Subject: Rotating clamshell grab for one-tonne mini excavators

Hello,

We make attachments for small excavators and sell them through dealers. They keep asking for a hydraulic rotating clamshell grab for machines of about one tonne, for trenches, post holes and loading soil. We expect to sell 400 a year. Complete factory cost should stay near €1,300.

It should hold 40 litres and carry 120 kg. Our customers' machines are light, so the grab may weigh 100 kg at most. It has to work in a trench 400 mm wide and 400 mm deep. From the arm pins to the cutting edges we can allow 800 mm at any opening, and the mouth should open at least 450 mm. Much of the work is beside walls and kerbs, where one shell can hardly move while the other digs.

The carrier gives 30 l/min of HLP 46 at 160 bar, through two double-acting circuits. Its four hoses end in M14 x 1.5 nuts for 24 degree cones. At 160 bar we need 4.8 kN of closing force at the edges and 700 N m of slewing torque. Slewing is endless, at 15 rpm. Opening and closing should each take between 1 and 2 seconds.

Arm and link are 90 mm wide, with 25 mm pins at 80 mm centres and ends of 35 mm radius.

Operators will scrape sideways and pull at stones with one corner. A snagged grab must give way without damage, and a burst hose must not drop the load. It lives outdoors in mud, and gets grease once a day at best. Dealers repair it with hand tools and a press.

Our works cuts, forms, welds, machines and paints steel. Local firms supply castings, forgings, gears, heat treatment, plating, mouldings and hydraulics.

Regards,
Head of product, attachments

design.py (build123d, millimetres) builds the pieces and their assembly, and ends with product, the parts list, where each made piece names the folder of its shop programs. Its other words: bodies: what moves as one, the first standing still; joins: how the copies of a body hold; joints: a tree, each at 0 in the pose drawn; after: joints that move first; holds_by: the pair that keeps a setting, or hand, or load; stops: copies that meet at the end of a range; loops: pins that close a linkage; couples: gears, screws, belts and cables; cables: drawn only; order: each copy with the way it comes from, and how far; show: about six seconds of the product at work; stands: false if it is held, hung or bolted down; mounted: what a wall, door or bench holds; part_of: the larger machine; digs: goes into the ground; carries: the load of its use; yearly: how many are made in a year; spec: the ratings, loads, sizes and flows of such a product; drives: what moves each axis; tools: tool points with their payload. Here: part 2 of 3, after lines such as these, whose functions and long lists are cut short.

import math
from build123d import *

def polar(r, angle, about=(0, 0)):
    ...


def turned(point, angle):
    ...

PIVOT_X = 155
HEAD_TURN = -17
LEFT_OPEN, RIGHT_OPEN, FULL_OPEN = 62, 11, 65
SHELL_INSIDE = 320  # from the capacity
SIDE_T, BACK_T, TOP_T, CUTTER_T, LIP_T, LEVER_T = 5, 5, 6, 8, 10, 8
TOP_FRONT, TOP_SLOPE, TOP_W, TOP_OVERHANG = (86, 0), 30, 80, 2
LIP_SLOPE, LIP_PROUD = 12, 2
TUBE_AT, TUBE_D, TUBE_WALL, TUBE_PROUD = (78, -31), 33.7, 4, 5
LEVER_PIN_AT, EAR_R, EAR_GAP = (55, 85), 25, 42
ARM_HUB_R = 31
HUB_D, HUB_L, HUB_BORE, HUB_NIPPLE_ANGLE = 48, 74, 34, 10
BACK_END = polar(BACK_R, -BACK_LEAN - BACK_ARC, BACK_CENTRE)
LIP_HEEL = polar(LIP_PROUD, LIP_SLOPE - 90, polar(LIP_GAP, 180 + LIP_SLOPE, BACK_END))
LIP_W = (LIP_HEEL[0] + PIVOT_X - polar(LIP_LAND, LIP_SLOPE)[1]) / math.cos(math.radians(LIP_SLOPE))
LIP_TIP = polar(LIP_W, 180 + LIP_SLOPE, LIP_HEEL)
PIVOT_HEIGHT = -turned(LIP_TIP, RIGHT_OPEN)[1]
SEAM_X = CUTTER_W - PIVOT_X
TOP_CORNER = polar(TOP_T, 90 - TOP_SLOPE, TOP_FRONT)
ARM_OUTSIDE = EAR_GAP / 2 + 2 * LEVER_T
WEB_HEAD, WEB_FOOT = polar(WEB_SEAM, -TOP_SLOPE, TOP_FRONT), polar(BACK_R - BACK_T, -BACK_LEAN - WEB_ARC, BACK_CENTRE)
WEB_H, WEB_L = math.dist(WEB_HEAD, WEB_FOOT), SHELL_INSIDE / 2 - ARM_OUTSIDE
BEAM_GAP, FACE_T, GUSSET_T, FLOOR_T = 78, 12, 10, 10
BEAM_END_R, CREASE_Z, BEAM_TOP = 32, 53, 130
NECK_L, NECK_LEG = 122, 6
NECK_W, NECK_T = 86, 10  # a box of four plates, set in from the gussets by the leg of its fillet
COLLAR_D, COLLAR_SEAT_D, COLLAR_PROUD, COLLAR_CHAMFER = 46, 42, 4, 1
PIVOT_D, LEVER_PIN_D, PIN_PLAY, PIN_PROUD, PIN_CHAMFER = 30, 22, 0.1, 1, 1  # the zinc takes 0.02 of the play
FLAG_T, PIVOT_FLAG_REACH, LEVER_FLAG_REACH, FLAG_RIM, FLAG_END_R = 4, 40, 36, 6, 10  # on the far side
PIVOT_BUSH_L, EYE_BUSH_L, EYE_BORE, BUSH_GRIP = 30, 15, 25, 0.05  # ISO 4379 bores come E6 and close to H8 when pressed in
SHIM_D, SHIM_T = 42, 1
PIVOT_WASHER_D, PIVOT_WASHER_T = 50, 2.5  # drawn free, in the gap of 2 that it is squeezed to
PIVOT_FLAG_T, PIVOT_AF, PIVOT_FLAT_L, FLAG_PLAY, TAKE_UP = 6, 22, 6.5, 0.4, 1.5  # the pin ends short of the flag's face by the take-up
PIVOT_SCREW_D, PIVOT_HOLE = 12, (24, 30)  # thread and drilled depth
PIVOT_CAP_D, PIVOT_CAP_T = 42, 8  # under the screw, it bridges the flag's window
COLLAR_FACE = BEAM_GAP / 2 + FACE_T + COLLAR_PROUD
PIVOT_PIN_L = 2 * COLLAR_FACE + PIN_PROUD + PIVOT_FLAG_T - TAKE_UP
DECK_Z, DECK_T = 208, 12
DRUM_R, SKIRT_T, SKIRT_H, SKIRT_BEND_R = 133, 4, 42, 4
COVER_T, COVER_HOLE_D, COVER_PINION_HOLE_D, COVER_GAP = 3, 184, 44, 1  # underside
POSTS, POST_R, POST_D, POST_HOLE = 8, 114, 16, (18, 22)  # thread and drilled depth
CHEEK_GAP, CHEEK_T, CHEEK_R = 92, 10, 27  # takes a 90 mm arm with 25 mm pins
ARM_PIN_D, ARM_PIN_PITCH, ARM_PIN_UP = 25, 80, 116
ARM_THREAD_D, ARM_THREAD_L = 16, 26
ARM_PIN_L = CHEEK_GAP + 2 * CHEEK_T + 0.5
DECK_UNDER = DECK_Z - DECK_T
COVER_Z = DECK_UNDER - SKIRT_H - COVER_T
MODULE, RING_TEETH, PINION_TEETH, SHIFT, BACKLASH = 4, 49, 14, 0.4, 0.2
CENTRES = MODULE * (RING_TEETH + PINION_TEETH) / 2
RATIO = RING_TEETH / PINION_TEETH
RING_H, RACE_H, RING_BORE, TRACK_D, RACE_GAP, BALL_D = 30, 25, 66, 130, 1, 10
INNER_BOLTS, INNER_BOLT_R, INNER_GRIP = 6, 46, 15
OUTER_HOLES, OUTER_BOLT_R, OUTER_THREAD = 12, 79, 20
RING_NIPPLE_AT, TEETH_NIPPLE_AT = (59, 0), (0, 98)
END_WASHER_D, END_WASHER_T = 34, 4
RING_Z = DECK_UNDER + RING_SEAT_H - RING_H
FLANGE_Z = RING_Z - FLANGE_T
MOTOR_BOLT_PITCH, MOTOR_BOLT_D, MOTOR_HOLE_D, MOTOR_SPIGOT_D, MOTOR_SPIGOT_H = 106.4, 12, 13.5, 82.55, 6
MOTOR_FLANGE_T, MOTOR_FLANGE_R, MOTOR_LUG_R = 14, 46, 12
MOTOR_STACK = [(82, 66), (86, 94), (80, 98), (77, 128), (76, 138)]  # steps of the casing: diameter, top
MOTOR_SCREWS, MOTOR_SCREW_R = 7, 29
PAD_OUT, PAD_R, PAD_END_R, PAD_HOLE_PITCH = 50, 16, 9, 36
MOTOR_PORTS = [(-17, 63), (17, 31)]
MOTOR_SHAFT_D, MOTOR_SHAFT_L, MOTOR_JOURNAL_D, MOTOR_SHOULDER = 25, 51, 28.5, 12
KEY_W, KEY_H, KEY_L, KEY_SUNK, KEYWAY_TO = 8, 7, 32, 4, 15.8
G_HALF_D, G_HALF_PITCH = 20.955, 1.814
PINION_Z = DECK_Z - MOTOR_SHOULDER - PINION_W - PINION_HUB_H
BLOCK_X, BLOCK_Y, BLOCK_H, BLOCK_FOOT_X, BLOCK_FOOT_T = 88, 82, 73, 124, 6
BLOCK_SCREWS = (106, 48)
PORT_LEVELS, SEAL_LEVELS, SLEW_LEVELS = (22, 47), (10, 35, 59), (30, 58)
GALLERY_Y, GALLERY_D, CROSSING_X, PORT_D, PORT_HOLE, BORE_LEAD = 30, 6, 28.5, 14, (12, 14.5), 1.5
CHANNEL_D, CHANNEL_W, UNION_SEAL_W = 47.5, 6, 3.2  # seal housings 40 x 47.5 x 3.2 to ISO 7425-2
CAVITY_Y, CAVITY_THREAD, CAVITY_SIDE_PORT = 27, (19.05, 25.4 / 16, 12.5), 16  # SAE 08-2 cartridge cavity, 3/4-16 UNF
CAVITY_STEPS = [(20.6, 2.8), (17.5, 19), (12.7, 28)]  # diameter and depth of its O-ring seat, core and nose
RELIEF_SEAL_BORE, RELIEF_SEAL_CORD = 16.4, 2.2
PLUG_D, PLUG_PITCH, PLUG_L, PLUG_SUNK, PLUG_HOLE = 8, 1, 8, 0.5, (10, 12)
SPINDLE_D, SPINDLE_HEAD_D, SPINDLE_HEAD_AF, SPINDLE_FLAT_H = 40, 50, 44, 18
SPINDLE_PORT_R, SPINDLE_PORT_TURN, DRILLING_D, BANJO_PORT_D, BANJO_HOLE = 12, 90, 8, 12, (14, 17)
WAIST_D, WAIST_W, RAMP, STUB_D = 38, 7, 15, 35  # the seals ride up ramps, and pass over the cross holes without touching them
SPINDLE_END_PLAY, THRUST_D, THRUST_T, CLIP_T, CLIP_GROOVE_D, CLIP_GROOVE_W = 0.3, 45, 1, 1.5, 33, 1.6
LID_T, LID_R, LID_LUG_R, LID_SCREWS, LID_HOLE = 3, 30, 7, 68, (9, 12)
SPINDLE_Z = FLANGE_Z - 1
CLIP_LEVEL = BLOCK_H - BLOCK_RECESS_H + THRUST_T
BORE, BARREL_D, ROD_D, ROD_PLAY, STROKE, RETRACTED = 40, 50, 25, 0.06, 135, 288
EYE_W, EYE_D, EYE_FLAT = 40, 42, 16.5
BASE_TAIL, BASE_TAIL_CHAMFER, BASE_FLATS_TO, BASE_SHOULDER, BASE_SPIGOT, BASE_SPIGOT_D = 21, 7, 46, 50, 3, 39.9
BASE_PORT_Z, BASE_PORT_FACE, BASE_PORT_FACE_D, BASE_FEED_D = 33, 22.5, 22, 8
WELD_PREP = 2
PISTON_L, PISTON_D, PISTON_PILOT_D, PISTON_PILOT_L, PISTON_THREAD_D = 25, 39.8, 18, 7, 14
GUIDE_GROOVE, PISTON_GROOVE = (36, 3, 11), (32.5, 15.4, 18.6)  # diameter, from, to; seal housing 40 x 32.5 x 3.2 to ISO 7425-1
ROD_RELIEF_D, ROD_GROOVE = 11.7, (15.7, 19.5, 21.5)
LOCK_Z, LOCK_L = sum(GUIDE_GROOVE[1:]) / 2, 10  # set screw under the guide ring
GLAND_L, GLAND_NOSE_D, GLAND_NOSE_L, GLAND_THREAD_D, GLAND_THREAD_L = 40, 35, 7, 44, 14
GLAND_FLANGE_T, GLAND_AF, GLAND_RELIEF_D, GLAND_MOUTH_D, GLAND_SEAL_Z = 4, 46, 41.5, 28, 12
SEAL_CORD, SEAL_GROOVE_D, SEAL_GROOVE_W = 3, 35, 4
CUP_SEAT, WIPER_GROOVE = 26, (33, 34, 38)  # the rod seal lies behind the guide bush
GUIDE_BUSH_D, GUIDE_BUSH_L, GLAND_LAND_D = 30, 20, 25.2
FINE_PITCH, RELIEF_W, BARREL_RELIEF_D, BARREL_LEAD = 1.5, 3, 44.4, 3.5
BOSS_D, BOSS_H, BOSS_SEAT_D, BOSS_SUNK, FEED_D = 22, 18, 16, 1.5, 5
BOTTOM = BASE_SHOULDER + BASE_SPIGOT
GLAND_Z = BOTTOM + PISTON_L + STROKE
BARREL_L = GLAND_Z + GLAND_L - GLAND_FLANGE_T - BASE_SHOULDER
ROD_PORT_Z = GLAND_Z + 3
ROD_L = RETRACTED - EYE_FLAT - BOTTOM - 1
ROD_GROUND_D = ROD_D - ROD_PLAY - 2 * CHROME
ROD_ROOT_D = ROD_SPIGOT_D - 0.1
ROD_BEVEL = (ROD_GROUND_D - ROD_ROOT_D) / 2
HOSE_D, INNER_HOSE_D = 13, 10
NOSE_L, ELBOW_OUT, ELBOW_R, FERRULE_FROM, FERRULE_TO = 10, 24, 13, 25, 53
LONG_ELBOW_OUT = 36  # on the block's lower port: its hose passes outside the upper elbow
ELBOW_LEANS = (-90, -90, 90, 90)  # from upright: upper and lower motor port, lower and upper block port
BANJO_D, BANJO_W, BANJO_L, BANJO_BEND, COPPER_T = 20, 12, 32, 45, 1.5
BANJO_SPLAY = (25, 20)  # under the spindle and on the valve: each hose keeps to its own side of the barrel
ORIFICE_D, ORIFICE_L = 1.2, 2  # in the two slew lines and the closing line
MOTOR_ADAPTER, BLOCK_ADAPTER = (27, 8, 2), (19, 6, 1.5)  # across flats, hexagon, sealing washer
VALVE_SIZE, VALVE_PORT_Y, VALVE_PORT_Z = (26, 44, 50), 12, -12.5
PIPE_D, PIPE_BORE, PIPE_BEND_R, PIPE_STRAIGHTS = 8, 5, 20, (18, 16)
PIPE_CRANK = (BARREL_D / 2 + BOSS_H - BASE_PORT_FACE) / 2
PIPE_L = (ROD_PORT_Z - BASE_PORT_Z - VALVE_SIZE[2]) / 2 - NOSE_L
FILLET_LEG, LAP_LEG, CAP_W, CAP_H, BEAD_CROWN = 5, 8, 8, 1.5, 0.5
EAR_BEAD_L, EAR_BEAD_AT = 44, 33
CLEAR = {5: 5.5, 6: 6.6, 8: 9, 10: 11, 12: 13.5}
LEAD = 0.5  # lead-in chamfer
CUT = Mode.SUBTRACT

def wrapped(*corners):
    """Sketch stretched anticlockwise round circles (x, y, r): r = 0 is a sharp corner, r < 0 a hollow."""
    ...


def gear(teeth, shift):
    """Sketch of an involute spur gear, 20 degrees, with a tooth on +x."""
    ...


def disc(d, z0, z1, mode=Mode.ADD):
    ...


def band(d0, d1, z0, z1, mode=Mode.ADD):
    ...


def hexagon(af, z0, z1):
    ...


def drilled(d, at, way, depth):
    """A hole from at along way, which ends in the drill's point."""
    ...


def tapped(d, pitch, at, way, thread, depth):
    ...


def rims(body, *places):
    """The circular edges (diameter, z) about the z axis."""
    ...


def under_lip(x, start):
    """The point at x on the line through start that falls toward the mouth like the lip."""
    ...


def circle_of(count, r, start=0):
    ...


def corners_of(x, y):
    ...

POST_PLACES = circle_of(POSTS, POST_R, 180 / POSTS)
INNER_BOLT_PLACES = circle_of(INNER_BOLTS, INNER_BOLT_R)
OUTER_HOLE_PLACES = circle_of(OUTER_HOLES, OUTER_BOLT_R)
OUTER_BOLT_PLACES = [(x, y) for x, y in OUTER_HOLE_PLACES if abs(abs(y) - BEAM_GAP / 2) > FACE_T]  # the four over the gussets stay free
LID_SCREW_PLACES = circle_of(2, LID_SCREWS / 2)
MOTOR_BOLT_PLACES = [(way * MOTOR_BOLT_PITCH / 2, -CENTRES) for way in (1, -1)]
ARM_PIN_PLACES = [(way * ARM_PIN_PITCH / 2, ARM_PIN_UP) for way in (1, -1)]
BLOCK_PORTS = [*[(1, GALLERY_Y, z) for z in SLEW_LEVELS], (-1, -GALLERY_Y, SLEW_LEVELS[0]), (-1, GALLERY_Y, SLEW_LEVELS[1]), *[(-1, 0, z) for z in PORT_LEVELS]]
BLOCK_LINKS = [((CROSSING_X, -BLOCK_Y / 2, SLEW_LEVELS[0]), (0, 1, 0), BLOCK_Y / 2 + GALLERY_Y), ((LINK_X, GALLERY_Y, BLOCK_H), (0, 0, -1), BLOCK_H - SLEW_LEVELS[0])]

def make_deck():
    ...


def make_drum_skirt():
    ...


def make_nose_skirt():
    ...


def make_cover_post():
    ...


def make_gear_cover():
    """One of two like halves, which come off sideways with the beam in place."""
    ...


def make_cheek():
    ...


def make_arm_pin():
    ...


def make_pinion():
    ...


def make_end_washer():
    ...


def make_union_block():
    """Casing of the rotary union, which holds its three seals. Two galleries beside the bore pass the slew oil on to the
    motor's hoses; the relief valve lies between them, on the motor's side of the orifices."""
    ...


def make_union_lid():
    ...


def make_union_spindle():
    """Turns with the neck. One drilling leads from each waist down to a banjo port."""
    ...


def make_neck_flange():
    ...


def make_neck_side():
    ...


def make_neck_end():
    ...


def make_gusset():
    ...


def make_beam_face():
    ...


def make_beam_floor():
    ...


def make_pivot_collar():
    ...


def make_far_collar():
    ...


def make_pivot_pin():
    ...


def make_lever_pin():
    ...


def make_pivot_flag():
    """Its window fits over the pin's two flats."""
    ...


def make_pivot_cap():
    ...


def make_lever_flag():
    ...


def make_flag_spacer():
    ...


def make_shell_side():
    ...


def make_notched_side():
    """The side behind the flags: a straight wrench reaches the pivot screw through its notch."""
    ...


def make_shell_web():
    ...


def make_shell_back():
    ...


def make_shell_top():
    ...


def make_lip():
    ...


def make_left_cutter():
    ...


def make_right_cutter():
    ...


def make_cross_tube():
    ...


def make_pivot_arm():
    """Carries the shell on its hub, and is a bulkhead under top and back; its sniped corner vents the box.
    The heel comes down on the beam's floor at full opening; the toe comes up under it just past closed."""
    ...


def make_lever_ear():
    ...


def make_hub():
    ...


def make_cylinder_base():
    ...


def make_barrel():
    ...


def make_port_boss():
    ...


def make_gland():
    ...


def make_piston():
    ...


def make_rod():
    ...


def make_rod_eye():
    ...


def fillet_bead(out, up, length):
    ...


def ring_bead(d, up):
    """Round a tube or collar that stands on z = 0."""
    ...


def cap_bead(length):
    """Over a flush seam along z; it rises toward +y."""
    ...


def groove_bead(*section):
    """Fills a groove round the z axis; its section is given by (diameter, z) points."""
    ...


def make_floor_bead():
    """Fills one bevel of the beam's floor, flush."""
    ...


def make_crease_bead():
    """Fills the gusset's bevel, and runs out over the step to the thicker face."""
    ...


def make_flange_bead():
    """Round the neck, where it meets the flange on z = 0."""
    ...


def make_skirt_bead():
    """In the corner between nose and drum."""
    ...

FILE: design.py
# ---------------------------------------------------------------- bought units
def make_motor():
    lugs = [(way * MOTOR_BOLT_PITCH / 2, 0) for way in (1, -1)]
    middle = (0, 0, MOTOR_FLANGE_R)
    with BuildPart() as motor:
        extrude(wrapped((*lugs[0], MOTOR_LUG_R), middle, (*lugs[1], MOTOR_LUG_R), middle), amount=MOTOR_FLANGE_T)
        with Locations(*lugs):
            Hole(MOTOR_HOLE_D / 2)
        disc(MOTOR_SPIGOT_D - 0.05, -MOTOR_SPIGOT_H, 0)
        z0 = MOTOR_FLANGE_T
        for d, z1 in MOTOR_STACK:
            disc(d, z0, z1)
            chamfer(rims(motor, (d, z1)), 1)
            z0 = z1
        for place in circle_of(MOTOR_SCREWS, MOTOR_SCREW_R, 13):
            with Locations(place):
                disc(15, z0, z0 + 1.5)
                disc(13, z0, z0 + 7)
                disc(6, z0 + 3, z0 + 7, CUT)
        with BuildSketch(Plane.XZ):
            for x, z in MOTOR_PORTS:
                add(wrapped((x, z, PAD_R), (x, z + PAD_HOLE_PITCH / 2, PAD_END_R), (x, z, PAD_R), (x, z - PAD_HOLE_PITCH / 2, PAD_END_R)))
            (x0, z0), (x1, z1) = MOTOR_PORTS
            add(wrapped((x0, z0 - PAD_HOLE_PITCH / 2, PAD_END_R), (x1, z1, PAD_END_R), (x1, z1 + PAD_HOLE_PITCH / 2, PAD_END_R), (x0, z0, PAD_END_R)))
        extrude(amount=PAD_OUT)
        for x, z in MOTOR_PORTS:
            drilled(G_HALF_D, (x, -PAD_OUT, z), (0, 1, 0), 15)
            for way in (1, -1):
                drilled(6.8, (x, -PAD_OUT, z + way * (PAD_HOLE_PITCH / 2 + 1)), (0, 1, 0), 12)
        disc(MOTOR_JOURNAL_D + 0.1, -MOTOR_SPIGOT_H, 20, CUT)
        disc(40.1, 9.95, 70.05, CUT)
    return motor.part


def make_motor_shaft():
    with BuildPart() as shaft:
        disc(MOTOR_SHAFT_D - 0.02, -MOTOR_SHAFT_L, -MOTOR_SHOULDER)
        disc(MOTOR_JOURNAL_D, -MOTOR_SHOULDER, 10)
        disc(40, 10, 70)  # spool valve
        chamfer(rims(shaft, (MOTOR_SHAFT_D - 0.02, -MOTOR_SHAFT_L)), LEAD)
        with BuildSketch(Plane.YZ.offset(MOTOR_SHAFT_D / 2 - KEY_SUNK)):
            with Locations((0, -(MOTOR_SHAFT_L + MOTOR_SHOULDER) / 2)):
                SlotOverall(KEY_L, KEY_W, rotation=90)
        extrude(amount=KEY_H, mode=CUT)
        drilled(8, (0, 0, -MOTOR_SHAFT_L), (0, 0, 1), 20)
    return shaft.part


def make_key():
    with BuildPart() as key:
        with BuildSketch(Plane.YZ):
            SlotOverall(KEY_L, KEY_W, rotation=90)
        extrude(amount=KEY_H)
    return key.part


def make_inner_race():
    with BuildPart() as race:
        band(RING_BORE, TRACK_D - RACE_GAP, RING_H - RACE_H, RING_H)
        with Locations((0, 0, RING_H / 2)):
            Torus(TRACK_D / 2, BALL_D / 2)  # the row of balls
        with Locations(*INNER_BOLT_PLACES):
            Hole(CLEAR[10] / 2)
            disc(17.5, 0, RING_H - INNER_GRIP, CUT)
        drilled(3, (*RING_NIPPLE_AT, RING_H), (0, 0, -1), RING_H / 2)  # grease way to the ball track
    return race.part


def make_geared_race():
    with BuildPart() as race:
        extrude(gear(RING_TEETH, -SHIFT), amount=RACE_H)
        Hole((TRACK_D + RACE_GAP) / 2)
        chamfer(rims(race, (TRACK_D + RACE_GAP, 0)), LEAD)
        with Locations((0, 0, RING_H / 2)):
            Torus(TRACK_D / 2, BALL_D / 2 + 0.05, mode=CUT)
        with Locations(*OUTER_HOLE_PLACES):
            disc(10, 0, OUTER_THREAD, CUT)
    return race.part


def ring(d0, d1, height):
    with BuildPart() as plain:
        band(d0, d1, 0, height)
    return plain.part


def o_ring(bore, cord):
    with BuildPart() as seal:
        Torus((bore + cord) / 2, cord / 2)
    return seal.part


def split_ring(d0, d1, height, gap):
    with BuildPart() as slit:
        band(d0, d1, 0, height)
        Box(d1, gap, height, align=(Align.MIN, Align.CENTER, Align.MIN), mode=CUT)
    return slit.part


def hex_bolt(d, length):
    af, head = {8: (13, 5.3), 10: (16, 6.4), 12: (18, 7.5)}[d]
    with BuildPart() as bolt:
        hexagon(af, 0, head)
        disc(d, -length, 0)
    return bolt.part


def socket_screw(d, length, head_d, head_h, key, crown):
    with BuildPart() as screw:
        disc(head_d, 0, head_h)
        fillet(rims(screw, (head_d, head_h)), crown)
        disc(d, -length, 0)
        with BuildSketch(Plane.XY.offset(head_h)):
            RegularPolygon(key / 2, 6, major_radius=False)
        extrude(amount=-0.55 * head_h, mode=CUT)
    return screw.part


def headless_screw(d, length, key):
    with BuildPart() as screw:
        disc(d, -length, 0)
        chamfer(rims(screw, (d, -length)), 0.6)
        with BuildSketch():
            RegularPolygon(key / 2, 6, major_radius=False)
        extrude(amount=-0.6 * d, mode=CUT)
    return screw.part


def make_locknut():
    with BuildPart() as nut:
        hexagon(24, 0, 14.8)
        disc(22.6, 14.8, 19.6)
        chamfer(rims(nut, (22.6, 19.6)), 1.7)
        Hole(ARM_THREAD_D / 2)
    return nut.part


def make_nipple():
    with BuildPart() as nipple:
        disc(6, -5, 0)
        hexagon(7, 0, 3)
        disc(4.5, 3, 6)
        with Locations((0, 0, 7.5)):
            Sphere(3.25)
        Hole(1)
    return nipple.part


def adapter(thread, length, af, height):
    with BuildPart() as fitting:
        disc(thread, -length, 0)
        hexagon(af, 0, height)
        disc(PORT_D, height, height + NOSE_L)
        Hole(GALLERY_D / 2)
    return fitting.part


def make_restrictor():
    with BuildPart() as fitting:
        add(adapter(PORT_D, 11, *BLOCK_ADAPTER[:2]))
        band(ORIFICE_D, GALLERY_D, 0, ORIFICE_L)
    return fitting.part


def swivel_nut():
    """Origin on the nose that it screws onto."""
    with BuildPart() as nut:
        hexagon(17, 2 - NOSE_L, 7)
        disc(PORT_D, 2 - NOSE_L, 0, CUT)
    return nut.part


def hose_elbow(out):
    """Origin on the adapter's nose; the hose leaves along +x."""
    with BuildPart() as elbow:
        with BuildLine(Plane.XZ) as centre:
            FilletPolyline((0, 0), (0, out), (FERRULE_FROM, out), radius=ELBOW_R)
        add(swivel_nut())
        with Locations(Plane((0, 0, out), z_dir=(1, 0, 0))):
            disc(11, FERRULE_FROM - 2, FERRULE_FROM)
            disc(15.5, FERRULE_FROM, FERRULE_TO)
            disc(HOSE_D, FERRULE_FROM + 6, FERRULE_TO, CUT)
            disc(5, FERRULE_FROM, FERRULE_TO, CUT)
        for d, mode in ((9, Mode.ADD), (5, CUT)):
            with BuildSketch():
                Circle(d / 2)
            sweep(path=centre.line, mode=mode)
    return elbow.part


def banjo_stem(bend):
    return Pos(BANJO_D / 2, 0, BANJO_W / 2) * Rot(0, -bend, 0)


def banjo_end(bend):
    """The hose leaves along +x, bent away from the port."""
    with BuildPart() as banjo:
        disc(BANJO_D, 0, BANJO_W)
        with Locations(banjo_stem(bend) * Rot(0, 90, 0)):
            disc(8, -3, 10)
            disc(13, 10, BANJO_L)
            disc(INNER_HOSE_D, 14, BANJO_L, CUT)
            disc(4, -4, BANJO_L, CUT)
        Hole(BANJO_PORT_D / 2 + 0.05)
        disc(16, 3, BANJO_W - 3, CUT)
    return banjo.part


def make_banjo_pipe():
    """Origin in the middle of its ring; the pipe leaves along +x and is cranked toward +z."""
    with BuildPart() as pipe:
        with BuildLine(Plane.XZ) as centre:
            FilletPolyline((0, 0), (PIPE_STRAIGHTS[0], 0), (PIPE_L - PIPE_STRAIGHTS[1], PIPE_CRANK), (PIPE_L, PIPE_CRANK), radius=PIPE_BEND_R)
        disc(BANJO_D, -BANJO_W / 2, BANJO_W / 2)
        with Locations(Plane((PIPE_L, 0, PIPE_CRANK), z_dir=(-1, 0, 0))):
            add(swivel_nut())
        for d, mode in ((PIPE_D, Mode.ADD), (PIPE_BORE, CUT)):
            with BuildSketch(Plane.YZ):
                Circle(d / 2)
            sweep(path=centre.line, mode=mode)
        Hole(BANJO_PORT_D / 2 + 0.05)
        disc(16, 3 - BANJO_W / 2, BANJO_W / 2 - 3, CUT)
    return pipe.part


def make_holding_valve():
    """Its noses point along z to the cylinder's ports, its hose ports along +x. Only the oil ways are drawn inside"""
    face, end = VALVE_SIZE[0] / 2, VALVE_SIZE[2] / 2 + NOSE_L
    with BuildPart() as valve:
        Box(*VALVE_SIZE)
        chamfer(valve.edges().filter_by(Axis.Z), 1)
        disc(PORT_D, -end, end)
        for y, z in ((-VALVE_PORT_Y, -end), (VALVE_PORT_Y, end)):
            tapped(BANJO_PORT_D, FINE_PITCH, (face, y, VALVE_PORT_Z), (-1, 0, 0), *BANJO_HOLE)
            with BuildLine(Plane.YZ) as oil_way:
                turns = [(0, VALVE_PORT_Z)] if z < 0 else [(0, -VALVE_PORT_Z), (y, -VALVE_PORT_Z)]
                FilletPolyline((0, z), *turns, (y, VALVE_PORT_Z), radius=PIPE_BORE)
            with BuildSketch(Plane.XY.offset(z)):
                Circle(PIPE_BORE / 2)
            sweep(path=oil_way.line, mode=CUT)
    return valve.part


def make_relief_valve():
    """Origin on the block's face. Its inside and the seal on its nose are left off"""
    (_, seat), (_, core), (nose_d, nose) = CAVITY_STEPS
    with BuildPart() as valve:
        disc(nose_d - 0.04, 1 - nose, 0)
        disc(16.8, -seat, 0)
        disc(CAVITY_THREAD[0], -10, -seat)
        chamfer(rims(valve, (CAVITY_THREAD[0], -seat)), 1)
        hexagon(22, 0, 8)
        disc(19, 8, 30)
        hexagon(17, 30, 38)
    return valve.part


def make_banjo_bolt():
    with BuildPart() as bolt:
        hexagon(17, 0, 6)
        disc(BANJO_PORT_D, -26, 0)
        disc(7, -26, -3, CUT)
        with Locations(Plane((0, 0, -COPPER_T - BANJO_W / 2), z_dir=(1, 0, 0))):
            disc(4.5, -BANJO_D, BANJO_D, CUT)
    return bolt.part


# ---------------------------------------------------------------- frames
def facing(at, z_dir, x_dir):
    return Plane(at, x_dir=x_dir, z_dir=z_dir).location


def upright(gap, thick):
    """A near and a far plate that stand in the xz plane, gap apart."""
    return [Pos(0, y, 0) * Rot(90, 0, 0) for y in (-gap / 2, gap / 2 + thick)]


def across(x, y, z, way, x_dir=(1, 0, 0)):
    """A place whose z points along way times y."""
    return facing((x, y, z), (0, way, 0), x_dir)


def seam(at, out, up):
    """The place of a straight bead, by the ways that its section's x and y point."""
    return facing(at, Vector(out).cross(Vector(up)), out)


def sideways(x, z, y=0):
    """A point of a shell's side view, at y across it."""
    return x, y, z


def point(place, *at):
    return list((place * Pos(*at)).position)


def heading(place, *way):
    return list((place * Pos(*way)).position - place.position)


FLIP = Rot(180, 0, 0)
SIDES = (-1, 1)
ROTOR = Pos(0, 0, PIVOT_HEIGHT)
HEAD = ROTOR * Rot(0, 0, HEAD_TURN)
DECK = HEAD * Pos(0, 0, DECK_Z)
MOTOR = DECK * Pos(0, -CENTRES, 0)
MESH = HEAD_TURN - 90
SHAFT = MOTOR * Rot(0, 0, 90 + 180 / PINION_TEETH + MESH * RATIO)
SHAFT_END = SHAFT * Pos(0, 0, PINION_Z - DECK_Z) * FLIP
SPINDLE = ROTOR * Pos(0, 0, SPINDLE_Z) * Rot(0, 0, SPINDLE_PORT_TURN)
RIGHT = ROTOR * Pos(PIVOT_X, 0, 0) * Rot(0, -RIGHT_OPEN, 0)
LEFT = ROTOR * Rot(0, 0, 180) * Pos(PIVOT_X, 0, 0) * Rot(0, -LEFT_OPEN, 0)
SHELLS = [RIGHT, LEFT]
BASE_PIN, ROD_PIN = (Vector(point(shell, LEVER_PIN_AT[0], 0, LEVER_PIN_AT[1])) for shell in SHELLS)
ALONG = (ROD_PIN - BASE_PIN).normalized()
CYLINDER = facing(BASE_PIN, ALONG, ALONG.cross(Vector(0, 1, 0)))
EXTENSION = (ROD_PIN - BASE_PIN).length - RETRACTED
PISTON = CYLINDER * Pos(0, 0, BOTTOM + EXTENSION)
GLAND = CYLINDER * Pos(0, 0, GLAND_Z)
ROD_EYE = CYLINDER * across(0, 0, RETRACTED + EXTENSION, 1, (0, 0, 1))
VALVE = CYLINDER * Pos(BASE_PORT_FACE + COPPER_T + BANJO_W / 2 + PIPE_CRANK, 0, (BASE_PORT_Z + ROD_PORT_Z) / 2)
RELIEF = DECK * facing((-BLOCK_X / 2, CAVITY_Y, SLEW_LEVELS[0]), (-1, 0, 0), (0, 0, 1))
PLUGS = [DECK * Plane(mouth, z_dir=way).location * Pos(0, 0, PLUG_SUNK) * FLIP for mouth, way, _ in BLOCK_LINKS]

SHELL_OUTSIDE = SHELL_INSIDE / 2 + SIDE_T
CUTTER_BEAD_L = -under_lip(SEAM_X + LAP_LEG, BACK_END)[1]
ARM_EDGE = math.degrees(math.atan2(TOP_CORNER[1], TOP_CORNER[0]) - math.asin(ARM_HUB_R / math.hypot(*TOP_CORNER)))
WEB_LEAN = math.degrees(math.atan2(WEB_FOOT[1] - WEB_HEAD[1], WEB_FOOT[0] - WEB_HEAD[0]))
WEBS = [seam(sideways(*WEB_HEAD, way * (ARM_OUTSIDE + WEB_L / 2)), sideways(*polar(1, WEB_LEAN)), (0, -1, 0)) for way in SIDES]
CUTTER_BEADS = [seam((SEAM_X, way * SHELL_OUTSIDE, -CUTTER_BEAD_L / 2), (1, 0, 0), (0, way, 0)) for way in SIDES]
TOP_BEADS = [seam(sideways(*polar(TOP_W / 2, -TOP_SLOPE, TOP_FRONT), way * SHELL_OUTSIDE), sideways(*polar(1, 90 - TOP_SLOPE)), (0, way, 0)) for way in SIDES]
TUBE_BEADS = [across(*sideways(*TUBE_AT, way * y), way) for y in (ARM_OUTSIDE, SHELL_OUTSIDE) for way in SIDES]
EAR_BEADS = [seam(sideways(*turned((EAR_BEAD_AT, ARM_HUB_R), ARM_EDGE), way * (ARM_OUTSIDE - LEVER_T)), (0, way, 0), sideways(*polar(1, ARM_EDGE + 90))) for way in SIDES]
GUSSETS = [ROTOR * across(0, way * BEAM_GAP / 2, 0, way, (-way, 0, 0)) for way in SIDES]
COLLARS = [ROTOR * across(x, way * (BEAM_GAP / 2 + FACE_T), 0, way) for way in SIDES for x in (PIVOT_X, -PIVOT_X)]

PIVOT_FLAGS = [ROTOR * across(way * PIVOT_X, COLLAR_FACE, 0, 1, (-way, 0, 0)) for way in (1, -1)]
FLAG_BOLTS = [place * Pos(PIVOT_FLAG_REACH, 0, PIVOT_FLAG_T) for place in PIVOT_FLAGS]
BLOCK_BOLTS = [DECK * Pos(x, y, BLOCK_FOOT_T) for x, y in corners_of(*BLOCK_SCREWS)]
LEVER_FLAGS = [
    shell * across(LEVER_PIN_AT[0], far * (EAR_GAP / 2 + LEVER_T), LEVER_PIN_AT[1], far, (-LEVER_PIN_AT[0], 0, -LEVER_PIN_AT[1]))
    for shell, far in zip(SHELLS, (1, -1))
]
ARM_PINS = [DECK * across(x, CHEEK_GAP / 2 + CHEEK_T, z, -1) for x, z in ARM_PIN_PLACES]
COVER_BOLTS = [HEAD * Pos(x, y, COVER_Z) * FLIP for x, y in POST_PLACES]
FLANGE_BOLTS = [ROTOR * Pos(x, y, FLANGE_Z) * FLIP for x, y in OUTER_BOLT_PLACES]
MOTOR_BOLTS = [DECK * Pos(x, y, MOTOR_FLANGE_T) for x, y in MOTOR_BOLT_PLACES]

# Ports, z outward
MOTOR_PORT_FACES = [MOTOR * across(x, -PAD_OUT, z, -1, (0, 0, 1)) for x, z in MOTOR_PORTS]
BLOCK_PORT_FACES = [DECK * facing((way * BLOCK_X / 2, y, z), (way, 0, 0), (0, 0, 1)) for way, y, z in BLOCK_PORTS]
ELBOWS = [
    *[port * Pos(0, 0, sum(MOTOR_ADAPTER[1:]) + NOSE_L) * Rot(0, 0, lean) for port, lean in zip(MOTOR_PORT_FACES, ELBOW_LEANS[:2])],
    *[port * Pos(0, 0, sum(BLOCK_ADAPTER[1:]) + NOSE_L) * Rot(0, 0, lean) for port, lean in zip(BLOCK_PORT_FACES, ELBOW_LEANS[2:])],
]
# Banjo ports, z outward and x along the line: close and open under the spindle, on the valve, and at the cylinder's base and rod end.
BANJOS = [
    *[SPINDLE * Pos(way * SPINDLE_PORT_R, 0, 0) * Rot(0, 0, 90 - way * BANJO_SPLAY[0]) * FLIP for way in (1, -1)],
    *[VALVE * facing((VALVE_SIZE[0] / 2, way * VALVE_PORT_Y, VALVE_PORT_Z), (1, 0, 0), (0, *polar(1, 90 - way * BANJO_SPLAY[1]))) for way in SIDES],
    CYLINDER * facing((BASE_PORT_FACE, 0, BASE_PORT_Z), (1, 0, 0), (0, 0, 1)),
    CYLINDER * facing((BARREL_D / 2 + BOSS_H, 0, ROD_PORT_Z), (1, 0, 0), (0, 0, -1)),
]
PIPES = [port * Pos(0, 0, COPPER_T + BANJO_W / 2) * Rot(turn, 0, 0) for port, turn in zip(BANJOS[4:], (0, 180))]
NIPPLES = [
    *[DECK * Pos(*at) for at in (RING_NIPPLE_AT, TEETH_NIPPLE_AT)],
    *[shell * Rot(0, 90 - HUB_NIPPLE_ANGLE, 0) * Pos(0, 0, HUB_D / 2) for shell in SHELLS],
    CYLINDER * Pos(0, 0, -BASE_TAIL) * FLIP,
    ROD_EYE * Rot(0, 90, 0) * Pos(0, 0, EYE_D / 2),
]

if __name__ == "__main__":
    post, cheek, arm_pin, gusset = make_cover_post(), make_cheek(), make_arm_pin(), make_gusset()
    neck_side, neck_end, far_collar = make_neck_side(), make_neck_end(), make_far_collar()
    pivot_washer, pivot_cap, pivot_screw = ring(PIVOT_D + 0.4, PIVOT_WASHER_D, PIVOT_WASHER_T), make_pivot_cap(), hex_bolt(PIVOT_SCREW_D, 30)
    beam_face, collar, pivot_pin, pivot_flag = make_beam_face(), make_pivot_collar(), make_pivot_pin(), make_pivot_flag()
    spacer, lever_pin, lever_flag, hub = make_flag_spacer(), make_lever_pin(), make_lever_flag(), make_hub()
    side, back, top, lip, tube = make_shell_side(), make_shell_back(), make_shell_top(), make_lip(), make_cross_tube()
    left_cutter, right_cutter, arm, ear = make_left_cutter(), make_right_cutter(), make_pivot_arm(), make_lever_ear()
    bolt_m10, bolt_m8, locknut, nipple = hex_bolt(10, 25), hex_bolt(8, 20), make_locknut(), make_nipple()
    cap_m10, cap_m8 = socket_screw(10, 25, 16, 10, 8, 1), socket_screw(8, 16, 13, 8, 6, 0.8)
    button_m6, button_m5 = socket_screw(6, 12, 10.5, 3.3, 4, 2.7), socket_screw(5, 10, 9.5, 2.75, 3, 2.3)
    washer_m8, washer_m10, washer_m16, spring_washer = ring(8.4, 16, 1.6), ring(10.5, 20, 2), ring(17, 30, 3), ring(8.2, 14.8, 2)
    pivot_bush, eye_bush = ring(PIVOT_D, HUB_BORE + BUSH_GRIP, PIVOT_BUSH_L), ring(LEVER_PIN_D, EYE_BORE + BUSH_GRIP, EYE_BUSH_L)
    shim, union_seal, copper = ring(PIVOT_D + 0.1, SHIM_D, SHIM_T), ring(SPINDLE_D - 1, CHANNEL_D, 3), ring(12.2, 18, COPPER_T)
    motor_adapter, block_adapter = adapter(G_HALF_D, 14, *MOTOR_ADAPTER[:2]), adapter(PORT_D, 11, *BLOCK_ADAPTER[:2])
    motor_washer, block_washer = ring(21.5, 28.6, MOTOR_ADAPTER[2]), ring(14.7, 22, BLOCK_ADAPTER[2])
    cover, motor_bolt, motor_lock, restrictor = make_gear_cover(), hex_bolt(MOTOR_BOLT_D, 30), ring(12.2, 21.1, 2.5), make_restrictor()
    elbow, banjo, straight_banjo, banjo_pipe, banjo_bolt = hose_elbow(ELBOW_OUT), banjo_end(BANJO_BEND), banjo_end(0), make_banjo_pipe(), make_banjo_bolt()
    notched_side, web, washer_m12, plug = make_notched_side(), make_shell_web(), ring(13, 24, 2.5), headless_screw(PLUG_D, PLUG_L, 4)
    cutter_bead, crease_bead = fillet_bead(LAP_LEG, CUTTER_T - SIDE_T, CUTTER_BEAD_L), make_crease_bead()
    ear_bead, cheek_bead = fillet_bead(FILLET_LEG, FILLET_LEG, EAR_BEAD_L), fillet_bead(FILLET_LEG, FILLET_LEG, ARM_PIN_PITCH + 2 * CHEEK_R)
    tube_bead, collar_bead = ring_bead(TUBE_D, TUBE_PROUD), ring_bead(COLLAR_D, COLLAR_PROUD - COLLAR_CHAMFER)
    top_bead, foot_bead, floor_bead, skirt_bead = cap_bead(TOP_W), fillet_bead(NECK_LEG, NECK_LEG, NECK_L), make_floor_bead(), make_skirt_bead()
    barrel_bead = groove_bead((BARREL_D - 2 * WELD_PREP, 0), (BARREL_D, -WELD_PREP), (BARREL_D + 2 * BEAD_CROWN, 0), (BARREL_D, WELD_PREP))
    rod_bead = groove_bead((ROD_ROOT_D, 0), (ROD_GROUND_D, -ROD_BEVEL), (ROD_D + 2 * BEAD_CROWN, 0))

    assembly = Compound(children=[
        HEAD * Pos(0, 0, DECK_UNDER) * make_deck(),  # Deck-1
        HEAD * Pos(0, 0, DECK_UNDER - SKIRT_H) * make_drum_skirt(),  # Drum skirt-1
        HEAD * Pos(0, 0, DECK_UNDER - SKIRT_H) * make_nose_skirt(),  # Nose skirt-1
        *[HEAD * Pos(x, y, DECK_UNDER - SKIRT_H) * post for x, y in POST_PLACES],  # Cover post
        *[DECK * place * cheek for place in upright(CHEEK_GAP, CHEEK_T)],  # Cheek
        *[DECK * seam((0, way * (CHEEK_GAP / 2 + CHEEK_T), 0), (0, way, 0), (0, 0, 1)) * cheek_bead for way in SIDES],  # Cheek bead
        *[DECK * Pos(0, 0, -(SKIRT_H + DECK_T) / 2) * Rot(0, turn, 0) * skirt_bead for turn in (0, 180)],  # Skirt bead
        *[place * arm_pin for place in ARM_PINS],  # Arm pin

        *[place * Pos(0, 0, ARM_PIN_L) * washer_m16 for place in ARM_PINS],  # Arm pin washer
        *[place * Pos(0, 0, ARM_PIN_L + 3) * locknut for place in ARM_PINS],  # Locknut
        *[HEAD * Pos(0, 0, COVER_Z + z) * Rot(0, turn, 0) * cover for z, turn in ((0, 0), (COVER_T, 180))],  # Gear cover
        *[place * washer_m8 for place in COVER_BOLTS],  # Washer M8
        *[place * Pos(0, 0, 1.6) * spring_washer for place in COVER_BOLTS],  # Spring washer
        *[place * Pos(0, 0, 3.6) * bolt_m8 for place in COVER_BOLTS],  # Bolt M8
        HEAD * Pos(0, 0, RING_Z) * make_inner_race(),  # Inner race-1
        *[HEAD * Pos(x, y, RING_Z + RING_H - INNER_GRIP) * FLIP * cap_m10 for x, y in INNER_BOLT_PLACES],  # Race screw
        MOTOR * make_motor(),  # Motor-1
        *[place * washer_m12 for place in MOTOR_BOLTS],  # Washer M12
        *[place * Pos(0, 0, 2.5) * motor_lock for place in MOTOR_BOLTS],  # Motor spring washer
        *[place * Pos(0, 0, 5) * motor_bolt for place in MOTOR_BOLTS],  # Motor bolt
        *[place * washer_m10 for place in FLANGE_BOLTS],  # Washer M10
        *[place * Pos(0, 0, 2) * bolt_m10 for place in FLANGE_BOLTS],  # Bolt M10
        SHAFT * make_motor_shaft(),  # Motor shaft-1
        SHAFT * Pos(MOTOR_SHAFT_D / 2 - KEY_SUNK, 0, -(MOTOR_SHAFT_L + MOTOR_SHOULDER) / 2) * make_key(),  # Key-1
        SHAFT * Pos(0, 0, PINION_Z - DECK_Z) * make_pinion(),  # Pinion-1
        SHAFT_END * make_end_washer(),  # End washer-1
        SHAFT_END * Pos(0, 0, END_WASHER_T) * spring_washer,  # Spring washer
        SHAFT_END * Pos(0, 0, END_WASHER_T + 2) * bolt_m8,  # Bolt M8
        DECK * make_union_block(),  # Union block-1
        *[place * spring_washer for place in BLOCK_BOLTS],  # Spring washer
        *[place * Pos(0, 0, 2) * cap_m8 for place in BLOCK_BOLTS],  # Cap screw M8
        DECK * Pos(0, 0, BLOCK_H) * make_union_lid(),  # Union lid-1
        *[DECK * Pos(x, y, BLOCK_H + LID_T) * button_m5 for x, y in LID_SCREW_PLACES],  # Lid screw
        *[place * plug for place in PLUGS],  # Plug
        RELIEF * make_relief_valve(),  # Relief valve-1
        RELIEF * Pos(0, 0, -RELIEF_SEAL_CORD / 2) * o_ring(RELIEF_SEAL_BORE, RELIEF_SEAL_CORD),  # Relief valve seal-1
        *[DECK * Pos(0, 0, z - 1.5) * union_seal for z in SEAL_LEVELS],  # Union seal
        *[port * motor_washer for port in MOTOR_PORT_FACES],  # Motor port seal
        *[port * Pos(0, 0, MOTOR_ADAPTER[2]) * motor_adapter for port in MOTOR_PORT_FACES],  # Motor adapter
        *[port * block_washer for port in BLOCK_PORT_FACES],  # Block port seal
        *[port * Pos(0, 0, BLOCK_ADAPTER[2]) * block_adapter for port in BLOCK_PORT_FACES[:2]],  # Block adapter
        *[port * Pos(0, 0, BLOCK_ADAPTER[2]) * restrictor for port in BLOCK_PORT_FACES[2:5]],  # Restrictor
        BLOCK_PORT_FACES[5] * Pos(0, 0, BLOCK_ADAPTER[2]) * block_adapter,  # Supply adapter-1
        *[ELBOWS[k] * elbow for k in (0, 1, 3)],  # Hose elbow
        ELBOWS[2] * hose_elbow(LONG_ELBOW_OUT),  # Long hose elbow-1
        *[place * nipple for place in NIPPLES],  # Grease nipple
        ROTOR * Pos(0, 0, RING_Z) * make_geared_race(),  # Geared race-1
        SPINDLE * make_union_spindle(),  # Union spindle-1
        DECK * Pos(0, 0, CLIP_LEVEL - THRUST_T) * ring(STUB_D + 0.1, THRUST_D, THRUST_T),  # Thrust washer-1
        DECK * Pos(0, 0, CLIP_LEVEL) * split_ring(CLIP_GROOVE_D, CLIP_GROOVE_D + 7.8, CLIP_T, 5),  # Circlip-1
        ROTOR * Pos(0, 0, FLANGE_Z) * make_neck_flange(),  # Neck flange-1
        *[ROTOR * Pos(0, 0, BEAM_TOP) * place * neck_side for place in upright(NECK_W - 2 * NECK_T, NECK_T)],  # Neck side
        *[ROTOR * Pos(0, 0, BEAM_TOP) * Rot(0, 0, 90) * place * neck_end for place in upright(NECK_L - 2 * NECK_T, NECK_T)],  # Neck end
        *[place * gusset for place in GUSSETS],  # Gusset
        *[ROTOR * place * beam_face for place in upright(BEAM_GAP, FACE_T)],  # Beam face
        ROTOR * Pos(0, 0, -BEAM_END_R) * make_beam_floor(),  # Beam floor-1
        *[place * collar for place in COLLARS[:2]],  # Pivot collar
        *[place * far_collar for place in COLLARS[2:]],  # Far collar
        *[place * collar_bead for place in COLLARS],  # Collar bead
        *[ROTOR * seam((0, way * BEAM_GAP / 2, z - BEAM_END_R), (0, -way, 0), (0, 0, up)) * floor_bead for way in SIDES for z, up in ((0, 1), (FLOOR_T, -1))],  # Floor bead
        *[place * crease_bead for place in GUSSETS],  # Crease bead
        *[ROTOR * seam((0, way * NECK_W / 2, BEAM_TOP), (0, way, 0), (0, 0, 1)) * foot_bead for way in SIDES],  # Foot bead
        ROTOR * Pos(0, 0, FLANGE_Z) * FLIP * make_flange_bead(),  # Flange bead-1
        *[place * Pos(0, 0, PIVOT_FLAG_T - TAKE_UP) * FLIP * pivot_pin for place in PIVOT_FLAGS],  # Pivot pin
        *[place * pivot_flag for place in PIVOT_FLAGS],  # Pivot flag
        *[place * Pos(0, 0, PIVOT_FLAG_T) * pivot_cap for place in PIVOT_FLAGS],  # Pivot cap
        *[place * Pos(0, 0, PIVOT_FLAG_T + PIVOT_CAP_T) * pivot_screw for place in PIVOT_FLAGS],  # Pivot screw, thread lock
        *[place * Pos(PIVOT_FLAG_REACH, 0, -COLLAR_PROUD) * spacer for place in PIVOT_FLAGS],  # Flag spacer
        *[place * spring_washer for place in FLAG_BOLTS],  # Spring washer
        *[place * Pos(0, 0, 2) * bolt_m8 for place in FLAG_BOLTS],  # Bolt M8
        *[shell * place * side for shell, place in zip(SHELLS, upright(SHELL_INSIDE, SIDE_T))],  # Shell side
        *[shell * place * notched_side for shell, place in zip(SHELLS, reversed(upright(SHELL_INSIDE, SIDE_T)))],  # Notched side
        *[shell * place * web for shell in SHELLS for place in WEBS],  # Shell web
        *[shell * upright(SHELL_INSIDE, CUTTER_T)[0] * left_cutter for shell in SHELLS],  # Left cutter
        *[shell * upright(SHELL_INSIDE, CUTTER_T)[1] * right_cutter for shell in SHELLS],  # Right cutter
        *[shell * across(0, SHELL_INSIDE / 2, 0, -1) * back for shell in SHELLS],  # Shell back
        *[shell * Pos(TOP_FRONT[0], 0, TOP_FRONT[1]) * Rot(0, TOP_SLOPE, 0) * top for shell in SHELLS],  # Shell top
        *[shell * Pos(LIP_HEEL[0], 0, LIP_HEEL[1]) * Rot(0, -LIP_SLOPE, 0) * Pos(-LIP_W, 0, 0) * lip for shell in SHELLS],  # Lip
        *[shell * across(TUBE_AT[0], 0, TUBE_AT[1], 1) * tube for shell in SHELLS],  # Cross tube
        *[shell * place * arm for shell in SHELLS for place in upright(EAR_GAP + 2 * LEVER_T, LEVER_T)],  # Pivot arm
        *[shell * place * ear for shell in SHELLS for place in upright(EAR_GAP, LEVER_T)],  # Lever ear
        *[shell * Rot(0, -HUB_NIPPLE_ANGLE, 0) * across(0, 0, 0, 1) * hub for shell in SHELLS],  # Hub
        *[shell * place * cutter_bead for shell in SHELLS for place in CUTTER_BEADS],  # Cutter bead
        *[shell * place * top_bead for shell in SHELLS for place in TOP_BEADS],  # Top bead
        *[shell * place * tube_bead for shell in SHELLS for place in TUBE_BEADS],  # Tube bead
        *[shell * place * ear_bead for shell in SHELLS for place in EAR_BEADS],  # Ear bead
        *[shell * across(0, way * HUB_L / 2, 0, -way) * pivot_bush for shell in SHELLS for way in (-1, 1)],  # Pivot bush
        *[ROTOR * across(way * PIVOT_X, -HUB_L / 2, 0, -1) * shim for way in (1, -1)],  # Shim
        *[ROTOR * across(way * PIVOT_X, (HUB_L + BEAM_GAP) / 4 - PIVOT_WASHER_T / 2, 0, 1) * pivot_washer for way in (1, -1)],  # Pivot washer
        *[place * Pos(0, 0, FLAG_T) * FLIP * lever_pin for place in LEVER_FLAGS],  # Lever pin
        *[place * lever_flag for place in LEVER_FLAGS],  # Lever flag
        *[place * Pos(LEVER_FLAG_REACH, 0, FLAG_T) * button_m6 for place in LEVER_FLAGS],  # Flag screw
        CYLINDER * make_cylinder_base(),  # Cylinder base-1
        CYLINDER * Pos(0, 0, BASE_SHOULDER) * make_barrel(),  # Barrel-1
        CYLINDER * Pos(0, 0, BASE_SHOULDER) * barrel_bead,  # Barrel bead-1
        CYLINDER * facing((BARREL_D / 2, 0, ROD_PORT_Z), (1, 0, 0), (0, 0, 1)) * make_port_boss(),  # Port boss-1
        GLAND * make_gland(),  # Gland-1
        GLAND * ring(ROD_D, GUIDE_BUSH_D + BUSH_GRIP, GUIDE_BUSH_L),  # Guide bush-1
        GLAND * Pos(0, 0, GLAND_SEAL_Z) * o_ring(SEAL_GROOVE_D, SEAL_CORD),  # Gland seal-1
        GLAND * Pos(0, 0, CUP_SEAT - 5) * ring(ROD_D - 0.8, GUIDE_BUSH_D, 5),  # Rod seal-1
        GLAND * Pos(0, 0, WIPER_GROOVE[1] + 0.3) * ring(ROD_D - 1.2, WIPER_GROOVE[0], 3.2),  # Wiper-1
        PISTON * make_piston(),  # Piston-1
        PISTON * Pos(0, 0, GUIDE_GROOVE[1] + 0.1) * split_ring(GUIDE_GROOVE[0], BORE - ROD_PLAY, 7.8, 2),  # Guide ring-1
        PISTON * Pos(0, 0, PISTON_GROOVE[1] + 0.1) * ring(PISTON_GROOVE[0], BORE + 1.2, 3),  # Piston seal-1
        PISTON * Pos(0, 0, 1) * make_rod(),  # Rod-1
        PISTON * Pos(0, 0, 1 + ROD_L) * rod_bead,  # Rod bead-1
        PISTON * Pos(0, 0, 2 + ROD_GROOVE[1]) * o_ring(15.5, 1.5),  # Piston O-ring-1
        PISTON * across(0, PISTON_THREAD_D / 2 + LOCK_L, LOCK_Z, 1) * headless_screw(5, LOCK_L, 2.5),  # Piston screw-1
        ROD_EYE * make_rod_eye(),  # Rod eye-1
        *[CYLINDER * across(0, way * EYE_W / 2, z, -way) * eye_bush for z in (0, RETRACTED + EXTENSION) for way in (-1, 1)],  # Eye bush
        VALVE * make_holding_valve(),  # Holding valve-1
        *[place * banjo_pipe for place in PIPES],  # Banjo pipe
        *[port * Pos(0, 0, z) * copper for port in BANJOS for z in (0, COPPER_T + BANJO_W)],  # Copper washer
        *[port * Pos(0, 0, COPPER_T) * banjo for port in BANJOS[:2]],  # Banjo
        *[port * Pos(0, 0, COPPER_T) * straight_banjo for port in BANJOS[2:4]],  # Straight banjo
        *[port * Pos(0, 0, 2 * COPPER_T + BANJO_W) * banjo_bolt for port in BANJOS],  # Banjo bolt
    ])


# ---------------------------------------------------------------- product
def copies(name, *numbers):
    return [f"{name}-{n}" for n in numbers]


def first(name, count):
    return copies(name, *range(1, count + 1))


def made(name, material, finish="black paint", **more):
    return {name: {"folder": name.lower().replace(" ", "_"), "material": material, "finish": finish, **more}}


def bought(name, what, material="steel", finish="zinc steel", **more):
    return {name: {"bought": what, "material": material, "finish": finish, **more}}


def thread(male, d, pitch, start, end):
    return {"male": male, "d": d, "pitch": pitch, "from": list(start), "to": list(end)}


def along_z(male, d, pitch, z0, z1):
    return thread(male, d, pitch, (0, 0, z0), (0, 0, z1))


def put(names, way=None, travel=None, **more):
    step = {"put": [names] if isinstance(names, str) else names, **more}
    return {**step, "from": list(way), "travel": travel} if way else step


def pair(name, k):
    return copies(name, 2 * k - 1, 2 * k)


def shell_parts(k):
    singles = ["Shell side", "Notched side", "Left cutter", "Right cutter", "Shell back", "Shell top", "Lip", "Cross tube", "Hub", "Shim", "Pivot washer", "Lever pin", "Lever flag", "Flag screw"]
    pairs = ["Shell web", "Pivot arm", "Lever ear", "Pivot bush", "Cutter bead", "Top bead", "Ear bead"]
    return [f"{name}-{k}" for name in singles] + [copy for name in pairs for copy in pair(name, k)] + [*tube_beads(k), f"Grease nipple-{k + 2}"]


def shell_sides(k):
    """In the shell's own order: the left shell is the right one turned round."""
    return [f"Shell side-{k}", f"Notched side-{k}"][::1 if k == 1 else -1]


def tube_beads(k):
    return pair("Tube bead", 2 * k - 1) + pair("Tube bead", 2 * k)


def banjo_parts(k):
    return [*pair("Copper washer", k), BANJO_ENDS[k - 1], f"Banjo bolt-{k}"]


def shell_seams(k):
    back, top, lip, tube, hub = (f"{name}-{k}" for name in ("Shell back", "Shell top", "Lip", "Cross tube", "Hub"))
    seams = [(back, top), (back, lip), (f"Lever pin-{k}", f"Lever flag-{k}")]
    for n, (side, cutter) in enumerate(zip(shell_sides(k), (f"Left cutter-{k}", f"Right cutter-{k}"))):
        arm, ear, web, cutter_bead, top_bead, ear_bead = (pair(name, k)[n] for name in ("Pivot arm", "Lever ear", "Shell web", "Cutter bead", "Top bead", "Ear bead"))
        seams += [(side, other) for other in (back, top, lip, tube, cutter, web, cutter_bead, top_bead, tube_beads(k)[n + 2])]
        seams += [(arm, other) for other in (back, top, tube, ear, web, ear_bead, tube_beads(k)[n])]
        seams += [(cutter, lip), (web, top), (web, back), (ear, hub)]
    return seams


def laid(names):
    return put(names, in_place="poured")


def lever_steps(k):
    """Hub, ears and arms are welded and bored before the plates go on."""
    ways = [heading(SHELLS[k - 1], 0, way, 0) for way in SIDES]
    return [put(f"Hub-{k}"), *[put(copy, way, 30) for name in ("Lever ear", "Pivot arm") for copy, way in zip(pair(name, k), ways)], laid(pair("Ear bead", k))]


def shell_steps(k):
    shell = SHELLS[k - 1]
    near, far = (heading(shell, 0, way, 0) for way in SIDES)
    steps = [put(f"@lever {k}"), put(f"Cross tube-{k}", near, 230), laid(tube_beads(k)[:2])]
    steps += [put(f"Shell back-{k}", heading(shell, 1, 0, -1), 30), put(f"Shell top-{k}", heading(shell, 1, 0, 1), 20)]
    steps += [put(copy, way, 130) for copy, way in zip(pair("Shell web", k), (near, far))]
    steps += [put(f"Lip-{k}", heading(shell, -1, 0, 0), 30)]
    steps += [put(copy, way, 30) for copy, way in zip(shell_sides(k), (near, far))]
    steps += [put(f"Left cutter-{k}", near, 20), put(f"Right cutter-{k}", far, 20)]
    steps += [laid([*pair("Cutter bead", k), *pair("Top bead", k), *tube_beads(k)[2:]])]
    steps += [put(copy, way, 35) for copy, way in zip(pair("Pivot bush", k), (near, far))]
    return steps + [put(f"Grease nipple-{k + 2}", heading(NIPPLES[k + 1], 0, 0, 1), 10)]


def flagged_pin(k):
    return {"group": f"lever pin {k}", "steps": [put(f"Lever pin-{k}"), put(f"Lever flag-{k}", FAR, 10)]}


def hanging_steps(k, shell, way, travel):
    """The pivot pin waits in the near collar, drawn back until its tip is flush, while washer, shell and shim go in."""
    back = {f"Pivot pin-{k}": [0, -(BEAM_GAP / 2 + COLLAR_FACE + PIVOT_FLAG_T - TAKE_UP + LEAD), 0]}
    return [
        put(f"Pivot pin-{k}", NEAR, PIVOT_PIN_L + 5),
        put(f"Pivot washer-{k}", BELOW, 60, aside=back),  # grease sticks it to the far collar
        put(shell, way, travel, aside=back),
        put(f"Shim-{k}", BELOW, 60, aside=back),
        *[put(f"{name}-{k}", path=[[0, 10, 0], [0, 0, 80]]) for name in ("Pivot flag", "Pivot cap")],
        put(f"{PIVOT_SCREW}-{k}", FAR, SHELL_OUTSIDE),  # through the notch
    ]


def banjo_steps(k, path):
    lower, upper, banjo, bolt = banjo_parts(k)
    return [put(copy, path=path) for copy in (lower, banjo, upper, bolt)]


def hose(d, start, end, frame, body, way_points):
    """A hose from one ferrule (body, place) to another, through points given in frame."""
    ends = [[owner, point(place, 0, 0, 0), heading(place, way, 0, 0)] for (owner, place), way in ((start, 1), (end, -1))]
    points = [Vector(p) for p in (ends[0][1], *[point(frame, *at) for at in way_points], ends[1][1])]
    between = [[body, list(b), list(((b - a).normalized() + (c - b).normalized()).normalized())] for a, b, c in zip(points, points[1:], points[2:])]
    return {"d": d, "finish": "black rubber", "through": [ends[0], *between, ends[1]]}


def arch(start, end, leads, pulls):
    """An outer hose in one sweep: it runs out of each ferrule toward its lead, and is drawn toward the pulls, given from the deck."""
    ends = [point(mouth, 0, 0, 0) for mouth in (start, end)]
    centre = Edge.make_bezier(ends[0], point(start, leads[0], 0, 0), *[point(DECK, *at) for at in pulls], point(end, leads[1], 0, 0), ends[1])
    count = round(centre.length / (2 * HOSE_D))
    return {"d": HOSE_D, "finish": "black rubber", "through": [["head", list(centre @ (k / count)), list(centre % (k / count))] for k in range(count + 1)]}


def oil(inlet, outlet, bore):
    return {"of": "hydraulic oil", "bar": BAR, "in": inlet, "out": outlet, "bore": bore}


BAR, SLEW_TORQUE = 160, 700
PUSH = round(BAR / 10 * math.pi * BORE**2 / 4, -3)
LIP_FORCE = round(PUSH * LEVER_PIN_AT[1] / -LIP_TIP[1], -2)
ABOVE, BELOW, NEAR, FAR = (0, 0, 1), (0, 0, -1), (0, -1, 0), (0, 1, 0)
TO_MOTOR, FROM_MOTOR = heading(HEAD, 0, -1, 0), heading(HEAD, 0, 1, 0)
TO_ROD, TO_BASE = list(ALONG), list(-ALONG)
UNDER_BARREL = heading(CYLINDER, 1, 0, 0)
THROUGH_BEAM = [[0, 0, -100], [250, 0, 0]]
THROUGH_END = [heading(CYLINDER, 28, 0, 0), [180, 0, 0]]
BANJO_ENDS = [copy for name in ("Banjo", "Straight banjo", "Banjo pipe") for copy in first(name, 2)]
ELBOW_ENDS = [*first("Hose elbow", 2), "Long hose elbow-1", "Hose elbow-3"]
ELBOW_MOUTHS = [place * Pos(FERRULE_TO, 0, out) for place, out in zip(ELBOWS, (ELBOW_OUT, ELBOW_OUT, LONG_ELBOW_OUT, ELBOW_OUT))]
BANJO_MOUTHS = [port * Pos(0, 0, COPPER_T) * banjo_stem(bend) * Pos(BANJO_L, 0, 0) for port, bend in zip(BANJOS, (BANJO_BEND, BANJO_BEND, 0, 0))]
INLETS = [point(port, 0, 0, sum(BLOCK_ADAPTER[1:]) + NOSE_L - 1) for port in BLOCK_PORT_FACES[2:]]
ELBOW_BORES = [point(mouth, FERRULE_FROM + 3 - FERRULE_TO, 0, 0) for mouth in ELBOW_MOUTHS]
BANJO_BORES = [point(mouth, -20, 0, 0) for mouth in BANJO_MOUTHS]
S235, S355, WEAR, C45 = "mild steel S235", "structural steel S355", "wear steel 450 HB", "steel C45"
MOTOR_NAME = "orbital hydraulic motor BMR 100, 175 bar, high-pressure shaft seal, SAE A flange, 25 mm keyed shaft, G1/2 ports"
RING_NAME = "four-point ball slewing ring bearing, sealed, outer teeth module 4 x 49"
ADAPTER_NAME = "straight adapter M14 x 1.5 to M14 x 1.5, 24 degree cone, 315 bar"
ADAPTER_THREADS = [along_z(True, PORT_D, FINE_PITCH, 0, -11), along_z(True, PORT_D, FINE_PITCH, BLOCK_ADAPTER[1], BLOCK_ADAPTER[1] + NOSE_L)]
SUPPLY = [*first("Restrictor", 3), "Supply adapter-1"]
ELBOW_THREADS = [along_z(False, PORT_D, FINE_PITCH, 2 - NOSE_L, 0)]
PIVOT_SCREW = "Pivot screw, thread lock"
BLOCK_LOCKS = copies("Spring washer", *range(POSTS + 2, POSTS + 6))
FLAG_LOCKS, FLAG_SCREWS = copies("Spring washer", POSTS + 6, POSTS + 7), copies("Bolt M8", POSTS + 2, POSTS + 3)
NBR = {"material": "rubber NBR", "finish": "black rubber"}
GLAND_THREAD_END = GLAND_L - GLAND_FLANGE_T

BEADS = ["Cutter", "Top", "Tube", "Ear", "Collar", "Floor", "Crease", "Foot", "Flange", "Cheek", "Skirt", "Barrel", "Rod"]

# MAG welds. The neck has fillets to flange and gussets inside and out, and in its corners. The floor's seams go right through and are dressed flush.
# The gussets are welded to the faces from outside, in two runs, with a spacer between the faces.
WELDS = [
    *[("Deck-1", other) for other in ("Drum skirt-1", "Nose skirt-1", *first("Cover post", POSTS), *first("Cheek", 2), *first("Cheek bead", 2))],
    *[("Nose skirt-1", other) for other in ("Drum skirt-1", *first("Skirt bead", 2))],
    *[(side, end) for side in first("Neck side", 2) for end in first("Neck end", 2)],
    *[("Neck flange-1", other) for other in (*first("Neck side", 2), *first("Neck end", 2), "Flange bead-1")],
    *[(f"Gusset-{k}", other) for k in (1, 2) for other in (f"Neck side-{k}", f"Foot bead-{k}", f"Crease bead-{k}")],
    *[(f"Beam face-{k}", other) for k, collars in ((1, "Pivot collar"), (2, "Far collar")) for other in (f"Gusset-{k}", "Beam floor-1", *pair("Floor bead", k), *first(collars, 2), *pair("Collar bead", k))],
    *shell_seams(1), *shell_seams(2),
    *[("Barrel-1", other) for other in ("Cylinder base-1", "Barrel bead-1", "Port boss-1")],
    *[("Rod eye-1", other) for other in ("Rod-1", "Rod bead-1")],
]

product = {
    "name": "Hydraulic rotating clamshell grab",
    "yearly": 400,
    "part_of": "mini excavator",
    "stands": False,
    "mounted": first("Arm pin", 2),
    "digs": [copy for name in ("Lip", "Left cutter", "Right cutter") for copy in first(name, 2)],
    "pieces": {
        **made("Deck", S355), **made("Drum skirt", S235), **made("Nose skirt", S235), **made("Cover post", S235),
        **made("Cheek", S355), **made("Gear cover", S235), **made("Arm pin", "alloy steel 42CrMo4", "zinc steel"),
        **made("Pinion", "case-hardening steel 16MnCr5", "blackened steel"), **made("End washer", S235, "zinc steel"),
        **made("Union block", "ductile iron"), **made("Union lid", S235), **made("Union spindle", C45, "chrome"),
        **made("Neck flange", S355), **made("Neck side", S355), **made("Gusset", S355), **made("Beam face", S355),
        **made("Beam floor", S355), **made("Pivot collar", S355), **made("Flag spacer", S235, "zinc steel"),
        **made("Pivot pin", C45, "zinc steel"), **made("Pivot flag", S235, "zinc steel"),
        **made("Lever pin", C45, "zinc steel"), **made("Lever flag", S235, "zinc steel"),
        **made("Shell side", S355), **made("Shell back", S355), **made("Shell top", S355), **made("Lip", WEAR),
        **made("Left cutter", WEAR), **made("Right cutter", WEAR), **made("Cross tube", S355),
        **made("Pivot arm", S355), **made("Lever ear", S355), **made("Hub", S355),
        **made("Cylinder base", S355), **made("Port boss", S355), **made("Rod eye", S355),
        **made("Barrel", S355, threads=[along_z(False, GLAND_THREAD_D, FINE_PITCH, BARREL_L - GLAND_THREAD_L, BARREL_L)]),
